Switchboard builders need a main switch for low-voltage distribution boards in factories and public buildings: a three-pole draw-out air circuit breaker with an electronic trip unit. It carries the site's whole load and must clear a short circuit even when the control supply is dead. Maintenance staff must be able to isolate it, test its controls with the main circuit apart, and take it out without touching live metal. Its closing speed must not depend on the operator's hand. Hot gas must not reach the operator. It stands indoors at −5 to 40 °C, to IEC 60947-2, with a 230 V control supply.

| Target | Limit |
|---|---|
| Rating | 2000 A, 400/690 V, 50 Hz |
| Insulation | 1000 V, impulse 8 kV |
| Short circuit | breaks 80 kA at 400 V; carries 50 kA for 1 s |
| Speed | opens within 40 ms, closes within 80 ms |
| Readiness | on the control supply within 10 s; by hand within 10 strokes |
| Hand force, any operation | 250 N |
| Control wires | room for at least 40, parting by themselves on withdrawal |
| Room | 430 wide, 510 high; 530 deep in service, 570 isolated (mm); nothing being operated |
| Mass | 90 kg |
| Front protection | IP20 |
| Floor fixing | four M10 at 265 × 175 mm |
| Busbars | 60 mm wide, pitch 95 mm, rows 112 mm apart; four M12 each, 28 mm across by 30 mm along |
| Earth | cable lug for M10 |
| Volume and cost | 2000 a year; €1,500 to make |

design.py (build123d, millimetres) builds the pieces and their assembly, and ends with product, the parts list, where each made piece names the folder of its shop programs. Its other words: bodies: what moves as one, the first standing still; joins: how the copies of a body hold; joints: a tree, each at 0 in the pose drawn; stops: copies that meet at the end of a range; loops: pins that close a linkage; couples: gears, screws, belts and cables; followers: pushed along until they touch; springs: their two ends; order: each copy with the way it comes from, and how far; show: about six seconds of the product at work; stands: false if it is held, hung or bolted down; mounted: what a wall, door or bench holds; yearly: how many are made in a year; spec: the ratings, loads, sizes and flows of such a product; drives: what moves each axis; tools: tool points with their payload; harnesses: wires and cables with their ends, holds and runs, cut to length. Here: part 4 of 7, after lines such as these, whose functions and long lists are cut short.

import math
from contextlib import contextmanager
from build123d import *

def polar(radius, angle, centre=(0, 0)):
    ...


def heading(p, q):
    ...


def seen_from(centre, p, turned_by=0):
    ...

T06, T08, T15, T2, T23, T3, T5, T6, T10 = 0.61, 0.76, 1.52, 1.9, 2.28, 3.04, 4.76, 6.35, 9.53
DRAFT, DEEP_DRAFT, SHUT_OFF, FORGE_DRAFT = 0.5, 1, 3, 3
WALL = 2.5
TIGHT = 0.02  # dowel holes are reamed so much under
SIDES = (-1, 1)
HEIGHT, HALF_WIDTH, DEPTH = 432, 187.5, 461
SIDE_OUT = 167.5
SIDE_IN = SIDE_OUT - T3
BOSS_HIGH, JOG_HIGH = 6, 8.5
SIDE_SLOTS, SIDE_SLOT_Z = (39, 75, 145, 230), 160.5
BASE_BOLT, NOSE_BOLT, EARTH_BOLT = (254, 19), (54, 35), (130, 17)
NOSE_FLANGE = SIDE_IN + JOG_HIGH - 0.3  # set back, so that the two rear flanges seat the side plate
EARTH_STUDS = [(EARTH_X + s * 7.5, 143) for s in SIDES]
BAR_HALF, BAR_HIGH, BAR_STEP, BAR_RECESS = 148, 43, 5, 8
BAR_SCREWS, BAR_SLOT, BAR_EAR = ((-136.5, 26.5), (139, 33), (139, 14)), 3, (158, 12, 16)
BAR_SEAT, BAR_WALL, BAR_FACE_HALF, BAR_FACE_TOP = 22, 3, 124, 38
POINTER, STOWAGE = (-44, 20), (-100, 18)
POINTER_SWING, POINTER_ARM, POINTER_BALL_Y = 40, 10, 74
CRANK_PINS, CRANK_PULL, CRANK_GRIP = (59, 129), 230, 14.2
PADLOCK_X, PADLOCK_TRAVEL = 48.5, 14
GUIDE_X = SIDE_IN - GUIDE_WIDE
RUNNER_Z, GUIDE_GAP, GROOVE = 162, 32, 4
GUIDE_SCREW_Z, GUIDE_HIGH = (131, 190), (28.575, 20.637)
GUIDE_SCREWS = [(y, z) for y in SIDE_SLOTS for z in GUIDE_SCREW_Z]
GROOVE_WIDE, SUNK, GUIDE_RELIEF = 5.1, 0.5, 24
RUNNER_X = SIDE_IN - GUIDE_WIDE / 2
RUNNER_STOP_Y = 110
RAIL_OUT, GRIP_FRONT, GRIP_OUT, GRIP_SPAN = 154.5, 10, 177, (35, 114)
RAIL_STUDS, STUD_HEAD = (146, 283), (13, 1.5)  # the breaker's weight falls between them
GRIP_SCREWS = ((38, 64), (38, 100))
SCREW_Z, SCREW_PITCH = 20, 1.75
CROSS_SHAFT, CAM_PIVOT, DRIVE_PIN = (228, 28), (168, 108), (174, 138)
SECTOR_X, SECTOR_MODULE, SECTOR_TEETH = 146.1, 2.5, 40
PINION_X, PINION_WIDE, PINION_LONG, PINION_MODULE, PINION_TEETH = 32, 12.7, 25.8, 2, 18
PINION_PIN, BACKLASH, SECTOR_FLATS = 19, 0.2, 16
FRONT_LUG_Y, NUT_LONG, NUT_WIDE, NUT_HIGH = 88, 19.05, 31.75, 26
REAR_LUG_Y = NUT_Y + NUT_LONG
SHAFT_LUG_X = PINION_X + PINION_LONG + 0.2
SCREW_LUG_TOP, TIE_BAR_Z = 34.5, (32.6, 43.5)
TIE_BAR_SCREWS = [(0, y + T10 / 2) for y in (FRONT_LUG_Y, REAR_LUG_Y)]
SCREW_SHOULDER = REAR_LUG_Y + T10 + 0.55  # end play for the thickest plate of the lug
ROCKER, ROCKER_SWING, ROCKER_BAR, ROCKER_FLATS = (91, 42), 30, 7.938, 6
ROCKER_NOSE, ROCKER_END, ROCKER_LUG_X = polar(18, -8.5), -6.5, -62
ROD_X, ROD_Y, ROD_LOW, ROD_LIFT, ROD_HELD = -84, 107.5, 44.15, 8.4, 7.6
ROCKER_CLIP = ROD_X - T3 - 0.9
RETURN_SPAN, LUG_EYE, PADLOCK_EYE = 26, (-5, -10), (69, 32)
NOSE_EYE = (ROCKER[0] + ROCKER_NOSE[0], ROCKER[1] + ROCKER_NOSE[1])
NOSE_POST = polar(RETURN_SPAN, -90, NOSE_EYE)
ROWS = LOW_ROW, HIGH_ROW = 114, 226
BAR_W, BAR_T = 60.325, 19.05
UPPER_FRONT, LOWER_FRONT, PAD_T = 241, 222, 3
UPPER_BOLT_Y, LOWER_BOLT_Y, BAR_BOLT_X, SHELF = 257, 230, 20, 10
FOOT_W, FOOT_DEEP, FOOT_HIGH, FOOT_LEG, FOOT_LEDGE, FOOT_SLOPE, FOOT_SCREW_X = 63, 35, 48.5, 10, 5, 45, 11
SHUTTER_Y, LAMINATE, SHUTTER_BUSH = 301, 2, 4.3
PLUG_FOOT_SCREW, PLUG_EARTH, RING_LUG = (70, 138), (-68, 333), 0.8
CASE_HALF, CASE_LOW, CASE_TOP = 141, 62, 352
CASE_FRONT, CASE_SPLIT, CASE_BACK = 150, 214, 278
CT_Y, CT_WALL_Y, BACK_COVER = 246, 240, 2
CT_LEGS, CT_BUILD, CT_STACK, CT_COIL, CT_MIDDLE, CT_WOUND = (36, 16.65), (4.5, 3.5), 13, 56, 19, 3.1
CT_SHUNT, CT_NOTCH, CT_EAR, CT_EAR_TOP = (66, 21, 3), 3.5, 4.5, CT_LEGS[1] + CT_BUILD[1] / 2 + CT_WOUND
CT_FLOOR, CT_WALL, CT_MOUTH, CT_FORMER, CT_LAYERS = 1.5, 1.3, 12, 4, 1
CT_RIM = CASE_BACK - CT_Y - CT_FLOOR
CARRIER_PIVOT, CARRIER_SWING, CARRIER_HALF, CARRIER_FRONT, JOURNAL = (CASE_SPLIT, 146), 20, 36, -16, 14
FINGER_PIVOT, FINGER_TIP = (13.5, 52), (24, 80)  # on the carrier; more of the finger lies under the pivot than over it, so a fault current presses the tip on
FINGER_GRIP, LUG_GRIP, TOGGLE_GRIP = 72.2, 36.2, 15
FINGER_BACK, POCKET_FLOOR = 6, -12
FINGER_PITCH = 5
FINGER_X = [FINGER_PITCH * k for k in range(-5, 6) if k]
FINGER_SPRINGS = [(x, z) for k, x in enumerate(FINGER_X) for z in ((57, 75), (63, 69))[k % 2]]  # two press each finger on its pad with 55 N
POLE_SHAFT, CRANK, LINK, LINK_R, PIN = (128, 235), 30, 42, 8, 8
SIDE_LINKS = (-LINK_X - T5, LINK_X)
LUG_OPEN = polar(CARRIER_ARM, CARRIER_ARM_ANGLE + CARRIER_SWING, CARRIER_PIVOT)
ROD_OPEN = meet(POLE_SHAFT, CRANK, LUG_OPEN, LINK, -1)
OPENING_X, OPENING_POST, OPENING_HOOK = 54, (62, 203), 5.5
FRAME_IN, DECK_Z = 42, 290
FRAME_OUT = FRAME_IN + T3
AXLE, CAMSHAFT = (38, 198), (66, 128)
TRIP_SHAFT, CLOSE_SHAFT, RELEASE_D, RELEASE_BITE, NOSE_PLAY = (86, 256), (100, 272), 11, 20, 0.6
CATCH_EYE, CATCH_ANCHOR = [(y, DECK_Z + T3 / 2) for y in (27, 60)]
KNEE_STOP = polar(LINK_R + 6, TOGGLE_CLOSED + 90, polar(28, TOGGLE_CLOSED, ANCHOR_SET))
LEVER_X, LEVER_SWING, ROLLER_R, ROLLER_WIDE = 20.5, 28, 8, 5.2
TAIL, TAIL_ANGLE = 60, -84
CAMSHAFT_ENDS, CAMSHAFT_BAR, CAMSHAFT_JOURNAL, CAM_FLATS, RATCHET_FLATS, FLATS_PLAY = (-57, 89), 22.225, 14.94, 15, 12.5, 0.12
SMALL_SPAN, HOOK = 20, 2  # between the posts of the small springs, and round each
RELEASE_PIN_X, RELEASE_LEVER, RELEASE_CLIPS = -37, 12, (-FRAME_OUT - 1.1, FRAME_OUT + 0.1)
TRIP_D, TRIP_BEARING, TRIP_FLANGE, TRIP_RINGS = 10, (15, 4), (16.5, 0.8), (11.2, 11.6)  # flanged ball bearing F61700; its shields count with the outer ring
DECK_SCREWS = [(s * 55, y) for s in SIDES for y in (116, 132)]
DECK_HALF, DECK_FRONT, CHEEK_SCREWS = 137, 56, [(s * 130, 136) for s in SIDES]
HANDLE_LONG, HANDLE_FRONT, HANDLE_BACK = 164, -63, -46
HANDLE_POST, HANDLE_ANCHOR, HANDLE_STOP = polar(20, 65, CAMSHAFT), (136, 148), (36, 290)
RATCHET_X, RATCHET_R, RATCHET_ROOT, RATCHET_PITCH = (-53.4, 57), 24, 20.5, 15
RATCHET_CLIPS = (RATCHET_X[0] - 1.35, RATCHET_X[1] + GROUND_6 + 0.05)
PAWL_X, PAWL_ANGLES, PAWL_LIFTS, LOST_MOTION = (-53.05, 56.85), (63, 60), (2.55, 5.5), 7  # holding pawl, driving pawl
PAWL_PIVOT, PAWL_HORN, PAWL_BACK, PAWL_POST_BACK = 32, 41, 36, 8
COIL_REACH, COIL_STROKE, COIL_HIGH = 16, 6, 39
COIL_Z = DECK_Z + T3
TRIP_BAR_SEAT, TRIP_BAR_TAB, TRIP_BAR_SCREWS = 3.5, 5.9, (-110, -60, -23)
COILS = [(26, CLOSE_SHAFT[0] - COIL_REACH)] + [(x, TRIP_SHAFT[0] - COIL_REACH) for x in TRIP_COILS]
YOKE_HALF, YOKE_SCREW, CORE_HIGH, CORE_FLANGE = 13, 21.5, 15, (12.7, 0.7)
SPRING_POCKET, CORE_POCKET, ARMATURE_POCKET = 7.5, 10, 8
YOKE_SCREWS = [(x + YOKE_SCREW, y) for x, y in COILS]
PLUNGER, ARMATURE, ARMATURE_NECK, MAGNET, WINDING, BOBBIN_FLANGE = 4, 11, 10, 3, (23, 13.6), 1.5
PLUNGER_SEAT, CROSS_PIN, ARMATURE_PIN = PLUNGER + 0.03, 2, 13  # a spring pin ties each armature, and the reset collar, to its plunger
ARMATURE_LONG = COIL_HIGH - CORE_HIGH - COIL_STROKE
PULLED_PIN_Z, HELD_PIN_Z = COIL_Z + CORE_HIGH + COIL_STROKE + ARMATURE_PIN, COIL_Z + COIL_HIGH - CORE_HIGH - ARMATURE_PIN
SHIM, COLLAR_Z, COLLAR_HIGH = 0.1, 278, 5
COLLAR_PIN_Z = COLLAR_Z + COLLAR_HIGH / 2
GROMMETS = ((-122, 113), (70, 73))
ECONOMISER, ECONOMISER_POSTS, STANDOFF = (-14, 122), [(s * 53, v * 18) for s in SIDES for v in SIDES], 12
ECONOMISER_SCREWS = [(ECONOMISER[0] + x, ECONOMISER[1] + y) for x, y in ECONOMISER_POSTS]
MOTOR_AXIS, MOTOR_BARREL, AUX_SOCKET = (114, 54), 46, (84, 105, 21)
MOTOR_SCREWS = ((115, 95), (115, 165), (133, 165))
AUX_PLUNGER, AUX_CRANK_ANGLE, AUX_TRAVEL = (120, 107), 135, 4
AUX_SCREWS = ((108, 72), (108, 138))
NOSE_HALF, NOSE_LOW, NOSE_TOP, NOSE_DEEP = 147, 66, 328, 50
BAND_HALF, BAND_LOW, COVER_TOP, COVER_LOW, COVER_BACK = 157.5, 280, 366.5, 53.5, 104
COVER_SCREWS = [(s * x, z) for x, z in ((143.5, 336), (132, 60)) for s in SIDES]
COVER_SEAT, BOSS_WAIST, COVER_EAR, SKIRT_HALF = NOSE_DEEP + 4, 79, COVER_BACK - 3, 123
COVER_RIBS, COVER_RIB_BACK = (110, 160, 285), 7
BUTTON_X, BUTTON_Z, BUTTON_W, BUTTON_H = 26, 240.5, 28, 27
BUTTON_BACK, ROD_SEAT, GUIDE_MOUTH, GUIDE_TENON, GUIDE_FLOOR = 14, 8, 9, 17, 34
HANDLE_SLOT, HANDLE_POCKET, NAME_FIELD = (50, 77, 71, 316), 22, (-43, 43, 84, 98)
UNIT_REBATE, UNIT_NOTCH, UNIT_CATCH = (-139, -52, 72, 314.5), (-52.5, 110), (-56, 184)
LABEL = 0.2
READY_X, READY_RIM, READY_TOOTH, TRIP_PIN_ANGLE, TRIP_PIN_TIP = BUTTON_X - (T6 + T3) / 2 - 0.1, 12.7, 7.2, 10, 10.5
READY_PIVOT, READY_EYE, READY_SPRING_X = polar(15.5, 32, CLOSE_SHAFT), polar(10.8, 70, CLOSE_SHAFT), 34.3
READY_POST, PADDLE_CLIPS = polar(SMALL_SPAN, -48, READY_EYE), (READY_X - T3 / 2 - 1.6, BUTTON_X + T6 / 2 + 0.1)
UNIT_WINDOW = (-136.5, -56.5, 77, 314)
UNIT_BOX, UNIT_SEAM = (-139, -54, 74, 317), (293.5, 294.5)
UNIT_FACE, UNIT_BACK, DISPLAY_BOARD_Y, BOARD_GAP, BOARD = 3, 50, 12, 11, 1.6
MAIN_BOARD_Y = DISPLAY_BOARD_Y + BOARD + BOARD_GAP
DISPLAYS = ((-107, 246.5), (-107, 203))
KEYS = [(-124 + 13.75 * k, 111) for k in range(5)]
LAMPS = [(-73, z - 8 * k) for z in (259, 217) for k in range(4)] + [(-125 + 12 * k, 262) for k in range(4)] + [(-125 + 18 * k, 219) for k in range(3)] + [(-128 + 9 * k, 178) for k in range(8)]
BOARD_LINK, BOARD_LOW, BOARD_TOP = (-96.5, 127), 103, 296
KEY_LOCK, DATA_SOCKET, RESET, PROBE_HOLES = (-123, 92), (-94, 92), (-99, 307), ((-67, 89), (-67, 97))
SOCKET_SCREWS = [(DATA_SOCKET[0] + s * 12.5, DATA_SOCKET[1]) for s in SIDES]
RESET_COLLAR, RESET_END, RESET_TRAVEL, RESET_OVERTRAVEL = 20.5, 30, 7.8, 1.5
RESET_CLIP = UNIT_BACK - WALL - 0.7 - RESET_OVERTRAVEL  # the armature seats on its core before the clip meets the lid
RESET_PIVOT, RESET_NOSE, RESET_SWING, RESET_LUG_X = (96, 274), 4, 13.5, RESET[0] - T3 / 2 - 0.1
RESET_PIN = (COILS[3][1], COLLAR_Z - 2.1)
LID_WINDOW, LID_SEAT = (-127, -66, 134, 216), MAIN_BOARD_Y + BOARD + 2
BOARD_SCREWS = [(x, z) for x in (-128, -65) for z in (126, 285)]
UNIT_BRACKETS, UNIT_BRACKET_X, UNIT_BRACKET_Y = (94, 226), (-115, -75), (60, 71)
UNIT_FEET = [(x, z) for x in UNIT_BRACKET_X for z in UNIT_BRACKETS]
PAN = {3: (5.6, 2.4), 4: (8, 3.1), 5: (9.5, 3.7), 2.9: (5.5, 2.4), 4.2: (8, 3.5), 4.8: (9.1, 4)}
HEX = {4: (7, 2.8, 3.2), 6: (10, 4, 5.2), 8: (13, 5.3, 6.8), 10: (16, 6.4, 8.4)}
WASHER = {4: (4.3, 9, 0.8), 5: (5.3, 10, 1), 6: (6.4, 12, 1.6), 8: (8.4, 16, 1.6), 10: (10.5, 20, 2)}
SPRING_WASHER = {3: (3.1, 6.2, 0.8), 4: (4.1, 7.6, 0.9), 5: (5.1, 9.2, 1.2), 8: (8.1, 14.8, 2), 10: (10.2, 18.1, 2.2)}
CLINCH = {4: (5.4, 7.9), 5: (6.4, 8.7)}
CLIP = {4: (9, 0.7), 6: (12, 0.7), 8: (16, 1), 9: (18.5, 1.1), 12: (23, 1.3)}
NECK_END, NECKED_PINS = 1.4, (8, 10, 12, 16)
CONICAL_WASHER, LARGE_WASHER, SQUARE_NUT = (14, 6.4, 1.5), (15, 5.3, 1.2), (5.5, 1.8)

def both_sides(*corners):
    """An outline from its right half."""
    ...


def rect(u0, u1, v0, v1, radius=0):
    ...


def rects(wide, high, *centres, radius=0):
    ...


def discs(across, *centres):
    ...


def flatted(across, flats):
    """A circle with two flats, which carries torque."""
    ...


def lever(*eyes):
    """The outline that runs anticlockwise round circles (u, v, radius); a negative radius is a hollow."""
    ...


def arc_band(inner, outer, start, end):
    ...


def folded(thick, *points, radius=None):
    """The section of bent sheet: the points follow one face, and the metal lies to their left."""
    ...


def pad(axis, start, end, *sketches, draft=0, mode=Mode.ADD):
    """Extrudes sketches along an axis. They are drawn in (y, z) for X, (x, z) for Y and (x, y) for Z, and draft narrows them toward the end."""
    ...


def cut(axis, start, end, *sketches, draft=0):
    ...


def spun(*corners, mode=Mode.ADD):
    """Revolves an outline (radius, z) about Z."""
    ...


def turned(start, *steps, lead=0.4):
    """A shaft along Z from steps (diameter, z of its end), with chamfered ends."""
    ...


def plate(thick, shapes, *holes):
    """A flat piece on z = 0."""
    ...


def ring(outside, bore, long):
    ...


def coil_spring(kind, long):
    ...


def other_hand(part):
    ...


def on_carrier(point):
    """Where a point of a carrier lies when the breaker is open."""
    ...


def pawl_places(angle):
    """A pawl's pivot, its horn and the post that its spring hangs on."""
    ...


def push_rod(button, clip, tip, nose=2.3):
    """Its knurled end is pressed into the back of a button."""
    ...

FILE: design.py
# ---------------------------------------------------------------- releases, motor and auxiliary switch


def make_deck():  # screwed to the frame plates and to both cheeks, it earths the mechanism and the coils
    y, z = RESET_PIVOT
    root = RESET_LUG_X - 2 * T3 - 2
    with BuildPart() as deck:
        pad("Z", DECK_Z, COIL_Z, rect(-DECK_HALF, DECK_HALF, DECK_FRONT, CASE_FRONT - 2, 4))
        cut("Z", DECK_Z, COIL_Z, rect(root, root + 33, y - 12, y + 12, 1.5))
        pad("Y", y - 8, y + 8, folded(T3, (RESET_LUG_X, z - 8), (RESET_LUG_X, COIL_Z), (root - 1, COIL_Z)))  # lug of the reset crank
        cut("X", RESET_LUG_X - T3, RESET_LUG_X, discs(6, RESET_PIVOT))
        cut("Z", DECK_Z, COIL_Z, rects(T2 + 1.2, 10.2, *[(u - YOKE_HALF - T2 / 2 + 0.5, v) for u, v in COILS]))  # for the yokes' tenons
        cut("Z", DECK_Z, COIL_Z, rect(-2.5, 2.5, CLOSE_SHAFT[0] - 12, CLOSE_SHAFT[0] + 1.5, 0.5))  # the closing shaft's stop pin rests at its end
        cut("Z", DECK_Z, COIL_Z, discs(PLUNGER + 0.4, *COILS[:2]), discs(ARMATURE_NECK + 0.3, *COILS[2:]), discs(10, AUX_PLUNGER), discs(20, *GROMMETS), discs(3, (0, CATCH_ANCHOR[0])))
        cut("Z", DECK_Z, COIL_Z, discs(4.2, *ECONOMISER_SCREWS), discs(4.5, *DECK_SCREWS, *CHEEK_SCREWS), discs(4, PLUG_FOOT_SCREW, *AUX_SCREWS, *YOKE_SCREWS))
    return deck.part


def yoke(bore):
    with BuildPart() as frame:
        pad("Y", -13, 13, folded(T2, (-YOKE_HALF, 0), (-YOKE_HALF, COIL_HIGH), (YOKE_HALF, COIL_HIGH), (YOKE_HALF, 0), (YOKE_SCREW + 4.3, 0), radius=1))
        pad("Z", -T3, 0, rect(-YOKE_HALF - T2, -YOKE_HALF, -5, 5))
        cut("Z", 0, COIL_HIGH + T2, discs(bore), discs(4.5, (YOKE_SCREW, 0)))
    return frame.part


def make_coil_yoke():  # the armature's neck takes the flux from it
    return yoke(ARMATURE_NECK + 0.3)


def make_holding_yoke():
    return yoke(PLUNGER + 0.4)


def make_coil_bobbin():  # either end takes the flange of a core
    seat, deep = CORE_FLANGE[0] / 2 + 0.1, CORE_FLANGE[1] + 0.1
    half = ((5.76, deep), (seat, deep), (seat + 0.05, 0), (12, 0), (12, BOBBIN_FLANGE - 0.2), (WINDING[1] / 2, BOBBIN_FLANGE))
    with BuildPart() as bobbin:
        spun(*half, *[(r, COIL_HIGH - z) for r, z in reversed(half)], (5.58, COIL_HIGH / 2))
    return bobbin.part


def make_coil_winding():
    return ring(*WINDING, COIL_HIGH - 2 * BOBBIN_FLANGE)


def make_actuator_winding():
    return make_coil_winding()


def coil_core(back, face, *flange):
    with BuildPart() as core:
        turned(back, *flange, (11.112, face), lead=0.2)
        cut("Z", 0, CORE_HIGH, discs(PLUNGER + 0.2))
        cut("Z", CORE_HIGH - CORE_POCKET, CORE_HIGH, discs(SPRING_POCKET))
    return core.part


def make_coil_core():  # its flange lies behind the bobbin, and takes the armature's pull
    return coil_core(0, CORE_HIGH - SHIM, CORE_FLANGE)


def make_residual_shim():  # keeps the armature from sticking to the core when the current is off
    return ring(10.5, SPRING_POCKET, SHIM)


def make_actuator_core():  # the magnet behind it holds the armature, until the winding cancels its field
    return coil_core(MAGNET, CORE_HIGH)


def make_magnet():
    return ring(ARMATURE, PLUNGER + 0.5, MAGNET)


def make_armature():  # its pole face is z = 0
    with BuildPart() as armature:
        turned(0, (ARMATURE, ARMATURE_LONG), (ARMATURE_NECK, ARMATURE_LONG + COIL_STROKE + T3), lead=0.2)
        cut("Z", 0, COIL_HIGH, discs(PLUNGER_SEAT))
        cut("Z", 0, ARMATURE_POCKET, discs(SPRING_POCKET))
        cut("Y", -ARMATURE, ARMATURE, discs(CROSS_PIN, (0, ARMATURE_PIN)))
    return armature.part


def plunger(reach, *pins):
    """The rod of an armature, which reaches down to what it presses, with a hole at the height of each pin."""
    tip, r = reach + 0.2 - COIL_Z, PLUNGER / 2
    with BuildPart() as rod:
        spun((0, tip), (r, tip, r - 0.25), (r, COIL_HIGH + 9), (0, COIL_HIGH + 9))
        cut("Y", -r, r, discs(CROSS_PIN, *[(0, z - COIL_Z) for z in pins]))
    return rod.part


def make_closing_plunger():
    return plunger(CLOSE_SHAFT[1] + 3, PULLED_PIN_Z)


def make_trip_plunger():  # it serves all three releases
    return plunger(TRIP_SHAFT[1] + TRIP_BAR_SEAT + T2, PULLED_PIN_Z, HELD_PIN_Z, COLLAR_PIN_Z)


def make_reset_collar():
    with BuildPart() as collar:
        pad("Z", 0, COLLAR_HIGH, discs(15.875))
        cut("Z", 0, COLLAR_HIGH, discs(PLUNGER_SEAT))
        cut("Y", -8, 8, discs(CROSS_PIN, (0, COLLAR_HIGH / 2)))
    return collar.part


def make_economiser_board():  # rectifies the supply of the three coils, and chops it once they have pulled in
    return plate(BOARD, [rects(116, 48, radius=2)], discs(3.2, *ECONOMISER_POSTS))


def make_grommet():
    with BuildPart() as grommet:
        spun((7.5, 2, 0.4), (7.5, -T3 - 2, 0.4), (12, -T3 - 2, 0.8), (12, -T3), (10, -T3), (10, 0), (12, 0), (12, 2, 0.8))
    return grommet.part


def make_plunger_spring():
    return coil_spring("plunger", CORE_POCKET + COIL_STROKE + ARMATURE_POCKET)


def make_tripping_spring():
    return coil_spring("tripping", CORE_POCKET + ARMATURE_POCKET)


def make_actuator_spring():
    return coil_spring("actuator", CORE_POCKET + ARMATURE_POCKET)


def make_motor_case():
    with BuildPart() as case:
        pad("X", 92, 138, rect(20, 140, 82, 180, 14))
        pad("X", 138, CASE_HALF, discs(13, *MOTOR_SCREWS))
        pad("Z", 175, 262, discs(MOTOR_BARREL, MOTOR_AXIS))
        pad("Z", 262, 268, discs(18, MOTOR_AXIS))
        cut("X", 92, 112, discs(24.1, CAMSHAFT))
        cut("X", CASE_HALF, CASE_HALF - 12, discs(5, *MOTOR_SCREWS))
    return case.part


def make_motor_shaft():
    with BuildPart() as shaft:
        turned(78, (24, 112))
        cut("Z", 78, 89.05, flatted(15.1, RATCHET_FLATS))
    return shaft.part


def make_auxiliary_switch():
    with BuildPart() as switch:
        pad("Z", 0, 3, rect(98, 118, 66, 144, 2))
        pad("Z", 0, 34, rect(84, 132, 80, 130, 2))
        cut("X", AUX_SOCKET[0], AUX_SOCKET[0] + 9.2, rects(39.4, 10, AUX_SOCKET[1:]))  # Mini-Fit 2 x 9
        cut("Z", 0, 20, discs(8.1, AUX_PLUNGER), discs(4.5, *AUX_SCREWS))
    return switch.part


def make_auxiliary_plunger():
    with BuildPart() as pin:
        turned(polar(CRANK, AUX_CRANK_ANGLE, POLE_SHAFT)[1] + LINK_R - COIL_Z, (8, 20))
    return pin.part


# ---------------------------------------------------------------- trip unit


def unit_box(inset):
    x0, x1, z0, z1 = UNIT_BOX
    return rect(x0 + inset, x1 - inset, z0 + inset, z1 - inset, 3.5 - inset)


def make_trip_unit_case():
    inside, rim = UNIT_FACE + WALL, UNIT_BACK - WALL
    with BuildPart() as case:
        pad("Y", rim, UNIT_FACE, unit_box(0), draft=DRAFT)
        cut("Y", rim, inside, unit_box(WALL), draft=DRAFT)
        pad("Y", inside, DISPLAY_BOARD_Y, discs(6.5, *BOARD_SCREWS), draft=DRAFT)
        cut("Y", DISPLAY_BOARD_Y, inside, discs(2.3, *BOARD_SCREWS))
        pad("Y", inside, RESET_COLLAR - RESET_TRAVEL, discs(11.2, RESET), draft=DRAFT)  # stop of the reset button
        cut("Y", RESET_COLLAR - RESET_TRAVEL, inside, discs(8.2, RESET), draft=DRAFT)
        cut("Y", UNIT_FACE, inside, rects(50.7, 19.4, *DISPLAYS), rects(10.4, 8.4, *KEYS, radius=1), discs(2, *LAMPS, *PROBE_HOLES), discs(6.3, RESET))
        cut("Y", UNIT_FACE, inside, discs(12, KEY_LOCK), rects(18, 9.6, DATA_SOCKET, radius=2), discs(3.2, *SOCKET_SCREWS))  # nine-pin D-sub
        cut("Y", UNIT_FACE, UNIT_FACE + 0.5, rect(*UNIT_BOX[:2], *UNIT_SEAM))
    return case.part


def make_trip_unit_lid():  # its posts press both boards into the case, and the plugs pass its window
    inside = UNIT_BACK - WALL
    with BuildPart() as lid:
        pad("Y", inside, UNIT_BACK, unit_box(0), draft=DRAFT)
        pad("Y", inside, inside - 4, discs(8, *UNIT_FEET), draft=DRAFT)
        pad("Y", inside, MAIN_BOARD_Y + BOARD, discs(10.5, *BOARD_SCREWS), draft=1)
        cut("Y", UNIT_BACK, LID_SEAT, discs(7.3, *BOARD_SCREWS), draft=1)
        cut("Y", LID_SEAT, MAIN_BOARD_Y + BOARD, discs(3.2, *BOARD_SCREWS))
        cut("Y", UNIT_BACK, inside - 3, discs(4, *UNIT_FEET), discs(5.3, RESET), rect(*LID_WINDOW, 6))
    return lid.part


def unit_board(low):
    return plate(BOARD, [rect(UNIT_BOX[0] + 2 * WALL, UNIT_BOX[1] - 2 * WALL, low, BOARD_TOP, 2)], discs(3.2, *BOARD_SCREWS))


def make_display_board():
    return unit_board(BOARD_LOW)


def make_main_board():  # its parts face the back
    return other_hand(unit_board(BOARD_LOW + 1))


def make_board_spacer():
    return ring(6, 3.2, BOARD_GAP)


def make_display():
    bars = [(0, 6), (0, 0), (0, -6)], [(s * 3.3 + v * 0.4, v * 3) for s in SIDES for v in SIDES]
    with BuildPart() as display:
        pad("Z", 0, 8, rects(50.3, 19))
        digits = [12.7 * (k - 1.5) for k in range(4)]
        cut("Z", 7.7, 8, rects(4.6, 1.2, *[(x + u + v / 8, v) for x in digits for u, v in bars[0]]), rects(1.2, 4.4, *[(x + u, v) for x in digits for u, v in bars[1]]))
    return display.part


def make_keypad():
    with BuildPart() as keys:
        pad("Y", DISPLAY_BOARD_Y, UNIT_FACE + WALL, rects(71, 14, KEYS[2], radius=2), draft=1)
        pad("Y", UNIT_FACE + WALL, UNIT_FACE - 1, rects(10, 8, *KEYS, radius=1), draft=1)
        cut("Y", DISPLAY_BOARD_Y, UNIT_FACE + WALL + 1.3, rects(11, 9, *KEYS, radius=1), draft=1)  # room for the switches
    return keys.part


def make_key_lock():
    with BuildPart() as lock:
        turned(-18, (12, 0), (14.5, 2.5), lead=0.8)
        cut("Z", -6, 2.5, rects(6, 1.2))
    return lock.part


def make_lock_nut():
    with BuildPart() as nut:
        with BuildSketch():
            RegularPolygon(7.5, 6, major_radius=False)
            Circle(6, mode=Mode.SUBTRACT)
        extrude(amount=3)
    return nut.part


def make_data_socket():
    with BuildPart() as socket:
        pad("Z", -4, 0, rects(31, 12.5, radius=1))
        pad("Z", -9, 4.5, both_sides((7.2, -4, 2), (8.4, 4, 2)))
        cut("Z", -4, 0, discs(3, (-12.5, 0), (12.5, 0)))
        cut("Z", 0, 4.5, discs(1.1, *[(1.385 * (k - 4), 1.42 * (-1) ** k) for k in range(9)]))
    return socket.part


def make_reset_button():  # it stands out after a trip
    with BuildPart() as button:
        for across, end in ((6.1, UNIT_FACE - 3), (10, RESET_COLLAR), (10, RESET_COLLAR + 2), (8.6, RESET_END)):
            pad("Z", RESET_COLLAR + 1, end, discs(across), draft=DRAFT)
        chamfer(button.edges().sort_by(Axis.Z)[0], 0.4)
        cut("Z", RESET_END, RESET_END - ROD_SEAT, discs(5.05), draft=DRAFT)
        cut("Z", RESET_END - ROD_SEAT, UNIT_FACE, discs(3.2), draft=DRAFT)
    return button.part


def make_reset_rod():
    return push_rod(RESET_END, RESET_CLIP, RESET_PIVOT[0] - RESET_NOSE - 0.1, nose=0.5)

def make_reset_crank():  # the fired actuator throws the button out by it, and keeps the breaker tripped until that is pressed back
    pin, nose = seen_from(RESET_PIVOT, RESET_PIN), (0, RESET[1] - RESET_PIVOT[1], RESET_NOSE)
    return plate(T3, [lever((0, 0, 7), (*pin, 5.5)), lever((0, 0, 6.5), nose)], discs(6.2), discs(4 - TIGHT, pin))


def make_reset_spring():
    return coil_spring("reset", RESET_COLLAR - UNIT_FACE - WALL)


def make_trip_unit_bracket():
    with BuildPart() as bracket:
        pad("Z", -8, 8, folded(T2, (-124, UNIT_BACK), (-FRAME_OUT, UNIT_BACK), (-FRAME_OUT, 77)))
        cut("Y", UNIT_BACK, UNIT_BACK + T2, discs(3.2, *[(x, 0) for x in UNIT_BRACKET_X]))
        cut("X", -FRAME_OUT - T2, -FRAME_OUT, discs(4.5, *[(y, 0) for y in UNIT_BRACKET_Y]))
    return bracket.part


# ---------------------------------------------------------------- front cover


def cover_blocks(inset, mode):
    """The raised front, the wide band over it and the skirt under it."""
    pad("Y", COVER_BACK, inset, rect(inset - NOSE_HALF, NOSE_HALF - inset, NOSE_LOW + inset, NOSE_TOP - inset, 2.5 if inset else 4), draft=DEEP_DRAFT, mode=mode)
    band = both_sides((SKIRT_HALF - inset, COVER_LOW + inset, 2), (SKIRT_HALF - inset, BAND_LOW + inset, 1), (BAND_HALF - inset, BAND_LOW + inset, 1.5), (BAND_HALF - inset, COVER_TOP - inset, 2.5))
    pad("Y", COVER_BACK, NOSE_DEEP + inset, band, draft=DEEP_DRAFT, mode=mode)


def make_front_cover():
    (x0, x1, z0, z1), (_, edge, sill, brow) = HANDLE_SLOT, UNIT_REBATE
    upper, lower = COVER_SCREWS[:2], COVER_SCREWS[2:]
    with BuildPart() as cover:
        cover_blocks(0, Mode.ADD)
        fillet(cover.edges().group_by(Axis.Y)[0], 1.2)
        cover_blocks(WALL, Mode.SUBTRACT)
        fillet(cover.edges().filter_by_position(Axis.Y, WALL - 0.01, WALL + 0.01), 0.6)
        pad("Y", WALL, COVER_RIB_BACK, *[rect(*span, z - 0.8, z + 0.8) for z in COVER_RIBS for span in ((edge + 3, x0), (x1, NOSE_HALF - WALL - 1))], draft=DEEP_DRAFT)
        pad("Y", WALL, HANDLE_POCKET + WALL, rect(x0 - WALL, x1 + WALL, z0 - 2, z1 + WALL), draft=DRAFT)  # the handle's pocket
        pad("Y", WALL, NOSE_DEEP, rect(x1 - 0.5, x1 + WALL, z0 - 2, 200), draft=DRAFT)
        cut("Y", 0, HANDLE_POCKET, rect(*HANDLE_SLOT), draft=DRAFT)
        cut("Y", HANDLE_POCKET, HANDLE_POCKET + 3, rect(x0 + 0.2, x1 - 0.2, z0 + 0.2, CAMSHAFT[1] + HANDLE_LONG + 1))
        pad("Y", NOSE_DEEP + 1, COVER_SEAT + WALL, discs(14.5, *upper), draft=2)
        pad("Y", COVER_SEAT, COVER_BACK, discs(11.5, *upper), draft=DRAFT)
        cut("Y", NOSE_DEEP, COVER_SEAT, discs(11.5, *upper), draft=2)
        for end in (COVER_SEAT, COVER_BACK):
            cut("Y", end, BOSS_WAIST, discs(6.1, *upper), draft=DRAFT)
        pad("Y", COVER_BACK, COVER_EAR, *[rect(s * (SKIRT_HALF - 2), s * CASE_HALF, COVER_LOW + 1, NOSE_LOW + 2, 1.5) for s in SIDES], draft=DEEP_DRAFT)  # ears for the lower screws
        cut("Y", COVER_EAR, COVER_BACK, discs(6, *lower), draft=DEEP_DRAFT)
        cut("Y", 0, 1.4, rect(*UNIT_REBATE), discs(11, UNIT_NOTCH), rect(edge - 1, edge + 2, sill, UNIT_NOTCH[1]))  # rebate and finger notch of the trip unit's window
        pad("Y", 0, -1.5, rect(*UNIT_BOX[:2], brow, brow + WALL))
        pad("Y", 0, -1, rect(UNIT_BOX[0], edge + 4, sill - 2, sill), rect(edge + 2, edge + 4, sill - 1, UNIT_NOTCH[1] - 5), Pos(*UNIT_NOTCH) * arc_band(5.5, 7.5, -62, 75))  # bead along its sill and round the notch
        cut("Y", 0, WALL, rect(*UNIT_WINDOW), rects(3, 10, UNIT_CATCH), rects(5, 2, (edge - 3, UNIT_NOTCH[1])))
        cut("Y", 0, WALL, rects(BUTTON_W + 3, BUTTON_H + 3, *[(s * BUTTON_X, BUTTON_Z) for s in SIDES]), rects(30, 16.5, *[(s * BUTTON_X, AXLE[1]) for s in SIDES]), draft=24)
        cut("Y", 0, 0.8, rect(*NAME_FIELD))  # field for a name plate
    return cover.part


def make_rating_label():
    return plate(LABEL, [rects(57, 119, radius=1)])


def make_warning_label():
    return plate(LABEL, [rects(66, 25, radius=1)])


def make_diagram_label():
    return plate(LABEL, [rects(107, 24, radius=1)])


def make_cradle_label():
    return plate(LABEL, [rects(22, 7, radius=1)])


# ---------------------------------------------------------------- standard parts


def hexagon(flats_across):
    with BuildSketch() as flat:
        RegularPolygon(flats_across / 2, 6, major_radius=False)
    return flat.sketch


def make_pan_screw(size, long):
    across, high = PAN[size]
    with BuildPart() as screw:
        spun((0, -long), (size / 2, -long), (size / 2, 0), (across / 2, 0), (across / 2, 0.55 * high), (across / 3, high), (0, high))
        cut("Z", 0.4 * high, high, rects(0.9 * size, 0.2 * size), rects(0.2 * size, 0.9 * size))
    return screw.part


def make_sunk_screw(long):  # M5
    with BuildPart() as screw:
        spun((0, -long), (2.5, -long), (2.5, -3.1), (5.6, 0), (0, 0))
        cut("Z", -2, 0, hexagon(3))
    return screw.part


def make_cap_screw(long):  # M6
    with BuildPart() as screw:
        turned(-long, (6, 0), (10, 6))
        cut("Z", 2.7, 6, hexagon(5))
    return screw.part


def make_bolt(size, long):
    with BuildPart() as bolt:
        pad("Z", -long, 0, discs(size))
        pad("Z", 0, HEX[size][1], hexagon(HEX[size][0]))
    return bolt.part


def make_nut(size, collar=0):
    with BuildPart() as nut:
        pad("Z", 0, HEX[size][2], hexagon(HEX[size][0]))
        pad("Z", 0, HEX[size][2] + collar, discs(HEX[size][0] - 1))
        cut("Z", 0, HEX[size][2] + collar, discs(size))
    return nut.part


def make_square_nut():  # M3
    return plate(SQUARE_NUT[1], [rects(SQUARE_NUT[0], SQUARE_NUT[0])], discs(3))


def make_washer(size):
    bore, outside, thick = WASHER[size]
    return ring(outside, bore, thick)


def make_spring_washer(size):
    bore, outside, thick = SPRING_WASHER[size]
    return ring(outside, bore, thick)


def make_conical_washer():  # M6, drawn flat as it is when tight
    return ring(*CONICAL_WASHER)


def make_large_washer():  # M5
    return ring(*LARGE_WASHER)


def make_clip(size):
    outside, thick = CLIP[size]
    return plate(thick, [discs(outside)], discs(size), rect(0, outside, -0.42 * size, 0.42 * size))


def make_dowel(across, long):
    with BuildPart() as pin:
        turned(0, (across, long), lead=0.3)
    return pin.part


def make_spring_pin(long):
    return ring(CROSS_PIN, 0.6 * CROSS_PIN, long)


def make_necked_pin(long):  # DIN 1469, 3 across; a spring's hook lies in the neck, at z = 0
    with BuildPart() as pin:
        turned(NECK_END - long, (3, -0.5), (1.5, 0.5), (3, NECK_END), lead=0.3)
    return pin.part


def make_clinch_nut(size):
    shank, body = CLINCH[size]
    with BuildPart() as nut:
        spun((size / 2, -0.9), (shank / 2, -0.9), (shank / 2, 0), (body / 2, 0), (body / 2, 2), (size / 2, 2))
    return nut.part


def make_clinch_stud():  # M6 x 16; its head lies flush in the sheet
    with BuildPart() as stud:
        spun((0, 0), (3, 0), (3, 15.4), (2.4, 16), (0, 16))
    return stud.part


def make_standoff():  # M3, self-clinching
    return ring(4.2, 3, STANDOFF)


def make_insert(size, long):
    with BuildPart() as insert:
        pad("Z", -long, 0, discs(size + 1))
        cut("Z", -long, 0, discs(size))
    return insert.part


def make_rivet():
    grip = T2 + LAMINATE
    with BuildPart() as rivet:
        spun((0, -grip - 1.8), (2.6, -grip - 1.8, 1.7), (2.6, -grip), (1.5, -grip), (1.5, 0), (2.6, 0), (2.6, 1.8, 1.7), (0, 1.8))
    return rivet.part


# ---------------------------------------------------------------- places, in the order of work

# Machine screws and nuts without a spring washer are set with thread locker, but for those of the terminals
RIGHT, LEFT, BACK, FRONT, UP, DOWN = (1, 0, 0), (-1, 0, 0), (0, 1, 0), (0, -1, 0), (0, 0, 1), (0, 0, -1)
HANDS, POLE_NAMES = {-1: "left", 1: "right"}, ("left", "middle", "right")
RELEASES = ("closing coil", "shunt trip", "undervoltage release", "trip actuator")
WINDINGS = ("Coil winding-1", "Coil winding-2", "Coil winding-3", "Actuator winding-1")
places, bodies, joins, springs, order, benches = {}, {"cradle": []}, [], [], [], []


def along(way, x, y, z):
    """The place of a piece whose Z points that way; its Y is upright if it can be."""
    return Plane((x, y, z), x_dir=(-way[1], way[0], 0) if way[2] == 0 else RIGHT, z_dir=way).location


def flat(x, point=(0, 0), angle=0):
    """The place of a piece drawn in the side view."""
    return Plane((x, *point), x_dir=(0, *polar(1, angle)), z_dir=RIGHT).location


def upright(y, x=0, z=0):
    """The place of a piece drawn in the front view, with its back at y."""
    return along(FRONT, x, y, z)


def new(piece, body, *where):
    """Adds copies of a piece to a body, and gives their names."""
    names = []
    for place in where or [Location()]:
        places.setdefault(piece, []).append(place)
        names.append(f"{piece}-{len(places[piece])}")
    bodies.setdefault(body, []).extend(names)
    return names


def put(names, way=None, travel=60, **how):
    (benches[-1] if benches else order).append({"put": names, **({"from": list(way), "travel": travel} if way else {}), **how})
    return names


def one_by_one(names, *way, **how):
    """A row of pieces that lie close: every other one first."""
    for half in (names[::2], names[1::2]):
        put(half, *way, **how)
    return names


@contextmanager
def aside(name, *way, **how):
    """What is put together on the bench and then brought in as one."""
    benches.append([])
    yield
    order.append({"group": name, "steps": benches.pop()})
    put(["@" + name], *way, **how)


def join(how, names, to):
    joins.extend([a, b, how] for a in names for b in to)
    return names


def fasten(body, way, points, *stack, travel=30, then=None):
    """Stacks washers, nuts or a screw's head outward from points of a face; then is the rest of a way out that bends."""
    high = 0
    for piece in stack:
        names = new(piece, body, *[along(way, *p) * Pos(0, 0, high) for p in points])
        if then:
            put(names, path=[[travel * w for w in way], list(then)])
        else:
            put(names, way, travel)
        high += STACKED.get(piece, 0)


def on_x(x, points):
    return [(x, y, z) for y, z in points]


def on_y(y, points):
    return [(x, y, z) for x, z in points]


def on_z(z, points):
    return [(x, y, z) for x, y in points]


def clips(size, body, centre, xs, side=180):
    """E-clips on a shaft along x, pushed on from that side."""
    put(new(f"Clip {size}", body, *[flat(x, centre, side + 180) for x in xs]), (0, *polar(1, side)), 2 * size)


def spring(piece, body, p, other, q, hook=0):
    """A coil spring from a point of one body to a point of another; its hooks reach so far round their posts."""
    way = (Vector(q) - Vector(p)).normalized()
    p, q = Vector(p) - way * hook, Vector(q) + way * hook
    names = new(piece, body, Plane(p, z_dir=way).location)
    springs.append({"copy": names[0], "from": [body, list(p)], "to": [other, list(q)]})
    return names


def clinch(size, sheet, way, points, body="cradle"):
    join("press", put(new(f"Clinch nut M{size}", body, *[along(way, *p) for p in points]), way, 10), sheet)


def spring_post(long, body, seat, way, at):
    """A necked pin is driven into its seat, until its neck stands where the spring hangs."""
    join("press", put(new(f"Necked pin 3x{long}", body, Plane(at, z_dir=way).location), way, 20), seat)


STACKED = {f"{kind} M{size}": thick for kind, table in (("Washer", WASHER), ("Spring washer", SPRING_WASHER)) for size, (_, _, thick) in table.items()}
FRAME_SCREW = "Washer M5", "Spring washer M5", "Screw M5x12"
STACKED.update({"Conical washer M6": CONICAL_WASHER[2], "Large washer M5": LARGE_WASHER[2], "Wire clamp": T08, "Nut M10": HEX[10][2]})


def build_interlock(cam):
    x = ROD_X + 7
    with aside("rocker lever", UP):
        arm = put(new("Rocker lever", "rocker", flat(ROD_X + 0.1, ROCKER)))
        spring_post(8, "rocker", arm, RIGHT, (x, *NOSE_EYE))
    with aside("rocker", path=[[36, 0, 0], [0, 0, 60]]):
        shaft = put(new("Rocker shaft", "rocker", flat(0, ROCKER)))
        join("weld", put(new("Rocker finger", "rocker", flat(ROCKER_END - T3, ROCKER)), RIGHT), shaft)
    clips(4, "rocker", ROCKER, [ROCKER_CLIP], 90)
    spring_post(12, "cradle", cam, RIGHT, (x, *NOSE_POST))
    put(spring("Return spring", "cradle", (x, *NOSE_POST), "rocker", (x, *NOSE_EYE), HOOK), RIGHT, 10)
    put(new("Padlock slide", "padlock slide"), UP)
    put(spring("Return spring", "cradle", (PADLOCK_X, *polar(RETURN_SPAN, 0, PADLOCK_EYE)), "padlock slide", (PADLOCK_X, *PADLOCK_EYE), HOOK), UP)


def build_racking_drive():
    with aside("base"):
        base = put(new("Base", "cradle"))
        join("press", put(new("Clinch stud M6x16", "cradle", *[Pos(*p) for p in EARTH_STUDS]), DOWN), base)
    lugs = new("Screw lug", "cradle", upright(FRONT_LUG_Y + T10, 0, SCREW_Z)) + new("Thrust lug", "cradle", upright(REAR_LUG_Y + T10, 0, SCREW_Z))
    join("weld", put(lugs + new("Shaft lug", "cradle", flat(-SHAFT_LUG_X - T10, CROSS_SHAFT), flat(SHAFT_LUG_X, CROSS_SHAFT)), UP), base)
    anchor = flat(PADLOCK_X - T5 / 2, seen_from(LUG_EYE, polar(RETURN_SPAN, 0, PADLOCK_EYE)))
    cam = new("Position cam", "cradle", flat(ROD_X - 0.1 - T3))
    join("weld", put(cam + new("Rocker lug", "cradle", flat(ROCKER_LUG_X, ROCKER), anchor), UP), base)
    with aside("nut plate", UP):
        slide = put(new("Nut plate", "nut plate"))
        join("weld", put(new("Travelling nut", "nut plate", upright(REAR_LUG_Y, 0, SCREW_Z)) + new("Rack", "nut plate", flat(-PINION_X - PINION_WIDE), flat(PINION_X)), UP), slide)
    build_interlock(cam)
    put(new("Lead screw", "lead screw", along(BACK, 0, 0, SCREW_Z)), FRONT, 150)
    put(new("Interlock sleeve", "interlock sleeve", along(BACK, 0, 0, SCREW_Z)), FRONT, 80)
    fasten("lead screw", BACK, [(0, SCREW_SHOULDER, SCREW_Z)], "Washer M8", "Lock nut M8")
    put(new("Tie bar", "cradle"), UP)
    fasten("cradle", UP, on_z(TIE_BAR_Z[1], TIE_BAR_SCREWS), "Screw M5x16")
    pinions = put(new("Pinion", "cross shaft", *[along((s, 0, 0), s * PINION_X, *CROSS_SHAFT) for s in SIDES]), UP)
    shaft = put(new("Cross shaft", "cross shaft", flat(0, CROSS_SHAFT)), RIGHT, 360)
    for s, pinion in zip(SIDES, pinions):
        join("press", put(new("Pin 5x30", "cross shaft", Pos(s * (PINION_X + PINION_PIN), CROSS_SHAFT[0], CROSS_SHAFT[1] - 15)), UP), shaft + [pinion])
        join("weld", put(new("Sector", "cross shaft", flat(s * (SECTOR_X + T5 / 2) - T5 / 2, CROSS_SHAFT)), (s, 0, 0)), shaft)
    with aside("front bar", FRONT):
        put(new("Front bar", "cradle"))
        turn = Rot(Z=180 - POINTER_SWING)
        spindle = put(new("Pointer spindle", "pointer", upright(POINTER_BALL_Y, *POINTER) * turn), BACK)
        join("glue", put(new("Pointer", "pointer", upright(BAR_RECESS - 0.2, *POINTER) * turn), FRONT), spindle)
    fasten("cradle", FRONT, on_y(BAR_SEAT, BAR_SCREWS), "Screw M5x12", travel=40)
    with aside("crank", FRONT, CRANK_PULL):
        x, z = STOWAGE
        put(new("Crank arm", "crank arm", Pos(x, CRANK_PINS[0], z - T5 / 2) * Rot(Z=90)))
        for piece, y, way, pin_y in (("Crank grip", 0, FRONT, CRANK_PINS[0]), ("Crank shank", CRANK_PINS[1], BACK, CRANK_PINS[1])):
            fork = put(new(piece, piece.lower(), along(BACK, x, y, z)), way)
            join("press", put(new("Pin 4x12", piece.lower(), Pos(x, pin_y, z - 6)), UP), fork)


def build_side(s):
    hand, out, inward = HANDS[s], (s, 0, 0), (-s, 0, 0)
    with aside(f"{hand} side", out):
        put(new(f"{hand.title()} side plate", "cradle"))
        put(new("Guide spacer", "cradle", *[along(out, s * SIDE_IN, SIDE_SLOTS[3], z) for z in GUIDE_SCREW_Z]), inward)
        guides = put(new("Lower guide", "cradle", Pos(s * RUNNER_X, 0, 0)) + new("Upper guide", "cradle", Pos(s * RUNNER_X, 0, 0)), inward)
        fasten("cradle", inward, on_x(s * (GUIDE_X + SUNK), GUIDE_SCREWS[1:6]), "Sunk screw M5x12")
        fasten("cradle", inward, on_x(s * (GUIDE_X + SUNK), GUIDE_SCREWS[6:]), "Sunk screw M5x20")
        fasten("cradle", out, [(s * SIDE_OUT, SIDE_SLOTS[0], GUIDE_SCREW_Z[0])], "Washer M5", "Screw M5x12")
        with aside(f"{hand} slide", FRONT, 320):
            rail = put(new("Rail", "rails", flat(s * (RAIL_OUT - T3 / 2) - T3 / 2)))
            put(new("Runner", f"{hand} runner", flat(s * RUNNER_X - T5 / 2, (0, RUNNER_Z))), out)
            join("stake", put(new("Rail stud", "rails", *[along(out, s * RAIL_OUT, y, RUNNER_Z) for y in RAIL_STUDS]), out), rail)
            put(new(f"{hand.title()} rail grip", "rails"), out)
            fasten("rails", inward, on_x(s * (RAIL_OUT - T3), GRIP_SCREWS), "Screw M4x6")
        join("press", put(new("Pin 4x20", "cradle", Pos(s * RUNNER_X, RUNNER_STOP_Y, RUNNER_Z + GUIDE_GAP / 2 + 0.5)), UP, 30), guides[1:])
        with aside(f"{hand} cam", inward):
            put(new("Cam stud", "cradle", along(out, 0, *CAM_PIVOT)))
            put(new("Racking cam", f"{hand} cam", flat(s * (SECTOR_X + T5 / 2) - T5 / 2, CAM_PIVOT)), out)
            put(new("Cam sleeve", "cradle", along(inward, s * SIDE_IN, *CAM_PIVOT)), out)
        fasten("cradle", out, [(s * SIDE_OUT, *CAM_PIVOT)], "Washer M8", "Spring washer M8", "Bolt M8x16")
    for x, flange, point in ((SIDE_OUT, SIDE_IN, BASE_BOLT), (SIDE_OUT + JOG_HIGH, NOSE_FLANGE, NOSE_BOLT)):
        fasten("cradle", out, [(s * x, *point)], "Washer M8", "Bolt M8x16")
        fasten("cradle", inward, [(s * (flange - T3), *point)], "Nut M8")
    outside, inside = [(s * SIDE_OUT, *EARTH_BOLT)], [(s * (SIDE_IN - T3), *EARTH_BOLT)]
    if s < 0:  # earth stud M10, for a lug between its washers
        fasten("cradle", inward, inside, "Bolt M10x35", travel=40, then=(100, 0, HEIGHT))
        fasten("cradle", out, outside, "Washer M10", "Spring washer M10", "Nut M10", "Washer M10", "Washer M10", "Nut M10")
        put(new("Earth spring", "cradle"), UP)
        fasten("cradle", UP, on_z(2 * T3, EARTH_STUDS), "Conical washer M6", "Nut M6")
    else:
        fasten("cradle", out, outside, "Washer M10", "Bolt M10x20")
        fasten("cradle", inward, inside, "Nut M10")


def on_legs(place, level):
    """The places of a transformer's two coils."""
    return [place * Pos(-CT_COIL / 2, s * CT_LEGS[1], level) * Rot(Y=90) for s in SIDES]


def build_pole(x, name):
    carrier, fingers, links = f"{name} carrier", f"{name} fingers", f"{name} links"
    with aside(f"{name} fixed contact", FRONT, 120):
        bar = put(new("Upper bar", "breaker", Pos(x, 0, HIGH_ROW)))
        join("braze", put(new("Contact pad", "breaker", upright(UPPER_FRONT, x, HIGH_ROW)), FRONT), bar)
    put(new("Lower bar", "breaker", Pos(x, 0, LOW_ROW)), FRONT, 120)
    put(new("Arc runner", "breaker", Pos(x, 0, HIGH_ROW + BAR_T / 2)), FRONT)
    for y, z, over, bolt in ((UPPER_BOLT_Y, HIGH_ROW, T3, "Bolt M6x45"), (LOWER_BOLT_Y, LOW_ROW, 0, "Bolt M6x40")):
        pair = [(x + s * BAR_BOLT_X, y) for s in SIDES]
        fasten("breaker", UP, on_z(z + BAR_T / 2 + over, pair), "Conical washer M6", bolt, travel=280)
        fasten("breaker", DOWN, on_z(z - BAR_T / 2 - SHELF, pair), "Washer M6", "Nut M6", travel=12)
    with aside(f"{name} transformer", BACK, 70):
        place = along(BACK, x, CT_Y, LOW_ROW)
        case = put(new("CT case", "breaker", place))
        with aside(f"{name} measuring coil", BACK):
            former = put(new("Measuring former", "breaker", place * Pos(0, 0, CT_FLOOR + CT_LAYERS)))
            join("glue", put(new("Measuring coil", "breaker", *on_legs(place, CT_FLOOR + CT_LAYERS + CT_FORMER / 2)), in_place="wound"), former + case)
        with aside(f"{name} supply coil", BACK):
            core = put(new("CT core", "breaker", place * Pos(0, 0, CT_MIDDLE - CT_STACK / 2)))
            join("glue", put(new("CT winding", "breaker", *on_legs(place, CT_MIDDLE)), in_place="wound"), core)
            for way, turn in ((UP, -90), (DOWN, 90)):
                ears = place * Pos(0, 0, CT_MIDDLE) * Rot(X=turn) * Pos(0, 0, CT_EAR_TOP)
                film = join("glue", put(new("Gap film", "breaker", ears), way), core)
                join("glue", put(new("CT shunt", "breaker", ears * Pos(0, 0, SHIM)), way), film + case)
        join("weld", put(new("CT lid", "breaker", place * Pos(0, 0, CT_RIM)), BACK), case)  # ultrasonic
    with aside(f"{name} moving contact", FRONT):
        frame = Pos(x, *CARRIER_PIVOT) * Rot(X=CARRIER_SWING)
        put(new("Carrier", carrier, frame))
        row = [spring("Finger spring", carrier, (x + u, *on_carrier((POCKET_FLOOR, v))), fingers, (x + u, *on_carrier((FINGER_BACK, v))))[0] for u, v in FINGER_SPRINGS]
        put(row, (0, *polar(1, CARRIER_SWING)))
        with aside(fingers, (0, *polar(1, CARRIER_SWING))):
            blades = one_by_one([new("Horn finger" if abs(u) == FINGER_PITCH else "Contact finger", fingers, frame * flat(u - T5 / 2))[0] for u in FINGER_X], UP)
            tips = one_by_one(new("Contact tip", fingers, *[frame * flat(u - T5 / 2, FINGER_TIP) for u in FINGER_X]), BACK)
            for tip, blade in zip(tips, blades):
                join("braze", [tip], [blade])
            put(new("Braid foot", "breaker", Pos(x, 0, 0)), DOWN)
        put(new("Finger pin", carrier, frame * flat(0, FINGER_PIVOT)), LEFT, 90)
        clips(6, carrier, on_carrier(FINGER_PIVOT), [x + FINGER_GRIP / 2])
        put(new("Link", links, *[flat(x + u, LUG_OPEN, heading(LUG_OPEN, ROD_OPEN)) for u in SIDE_LINKS]), FRONT)
        put(new("Carrier pin", carrier, flat(x, LUG_OPEN)), LEFT)
        clips(6, carrier, LUG_OPEN, [x + LUG_GRIP / 2])
    fasten("breaker", FRONT, [(x + s * FOOT_SCREW_X, LOWER_FRONT - FOOT_LEG, LOW_ROW) for s in SIDES], "Conical washer M6", "Cap screw M6x25")  # the slack braids are parted for the key


def build_frame_plate(s, posts):
    """One plate of the mechanism with what is pressed into it; posts are the pins for springs: length, way and neck."""
    out = (s, 0, 0)
    frame = put(new(f"{HANDS[s].title()} frame plate", "breaker"))
    if s > 0:
        join("weld", put(new("Handle stop", "breaker", flat(FRAME_OUT, polar(*HANDLE_STOP, CAMSHAFT))), out), frame)
    join("press", put(new("Camshaft bush", "breaker", along(out, 0, *CAMSHAFT)) + new("Stop bush", "breaker", along(out, 0, *KNEE_STOP)) + new("Opening post", "breaker", along(out, 0, *OPENING_POST)), out), frame)
    seat = along(out, s * FRAME_OUT, *TRIP_SHAFT)
    rings = put(new("Bearing outer ring", "breaker", seat) + new("Bearing inner ring", "trip shaft", seat * Pos(0, 0, TRIP_FLANGE[1] - TRIP_BEARING[1])), out)
    join("press", rings[:1], frame)
    for long, way, neck in posts:
        spring_post(long, "breaker", frame, way, neck)
    return frame


def build_spring_lever(s):
    out, tail = (s, 0, 0), polar(TAIL, TAIL_ANGLE, AXLE)
    arm = put(new("Spring lever", "spring lever", flat(s * (LEVER_X + T5 / 2) - T5 / 2, AXLE)))
    put(new("Cam roller", "spring lever", along(out, s * (LEVER_X + T5 + 0.1), *tail)), out)  # it turns on its stud
    join("press", put(new("Roller stud", "spring lever", along(out, s * (LEVER_X + T5), *tail)), out), arm)
    return arm


def build_release_shaft(piece, centre, angle):
    way = (0, *polar(1, angle))
    shaft = put(new(piece, piece.lower(), flat(0, centre)))
    spring_post(16, piece.lower(), shaft, way, (RELEASE_PIN_X, *polar(RELEASE_LEVER, angle, centre)))
    return shaft


def build_closing_shaft():
    shaft, (y, z) = build_release_shaft("Closing shaft", CLOSE_SHAFT, 0), CLOSE_SHAFT
    pins = new("Pin 3x26", "closing shaft", Pos(0, y, z - RELEASE_D / 2)) + new("Pin 3x12", "closing shaft", Pos(READY_X, y, z + READY_TOOTH - 12))
    join("press", put(pins, UP), shaft)
    pawl = put(new("Ready pawl", "ready pawl", flat(READY_X - T3 / 2, CLOSE_SHAFT)), RIGHT)
    paddle = put(new("Closing paddle", "closing paddle", flat(BUTTON_X - T6 / 2, CLOSE_SHAFT)), RIGHT)
    join("press", put(new("Pin 3x12", "closing paddle", along(LEFT, BUTTON_X + T6 / 2, *READY_PIVOT)), RIGHT), paddle)
    spring_post(16, "ready pawl", pawl, RIGHT, (READY_SPRING_X, *READY_EYE))
    clips(8, "closing shaft", CLOSE_SHAFT, PADDLE_CLIPS, 140)


def fit_pawl(s, body, on, seat):
    k = s > 0
    pivot, horn, post = pawl_places(PAWL_ANGLES[k])
    middle = PAWL_X[k] + T6 / 2
    put(new(("Holding ratchet", "Ratchet")[k], "camshaft", flat(RATCHET_X[k], CAMSHAFT)), (s, 0, 0))
    clips(12, "camshaft", CAMSHAFT, [RATCHET_CLIPS[k]])
    put(new("Pawl", body, flat(PAWL_X[k], pivot, PAWL_ANGLES[k] - PAWL_LIFTS[k]) * Pos(*polar(-PAWL_PIVOT, -PAWL_BACK))), (s, 0, 0))
    join("press", put(new("Pawl pin", on, along((s, 0, 0), middle + s * (T6 / 2 + 0.1), *pivot)), (s, 0, 0)), seat)
    put(spring("Small spring", on, (middle, *post), body, (middle, *polar(SMALL_SPAN, heading(post, horn), post)), HOOK), (s, 0, 0))
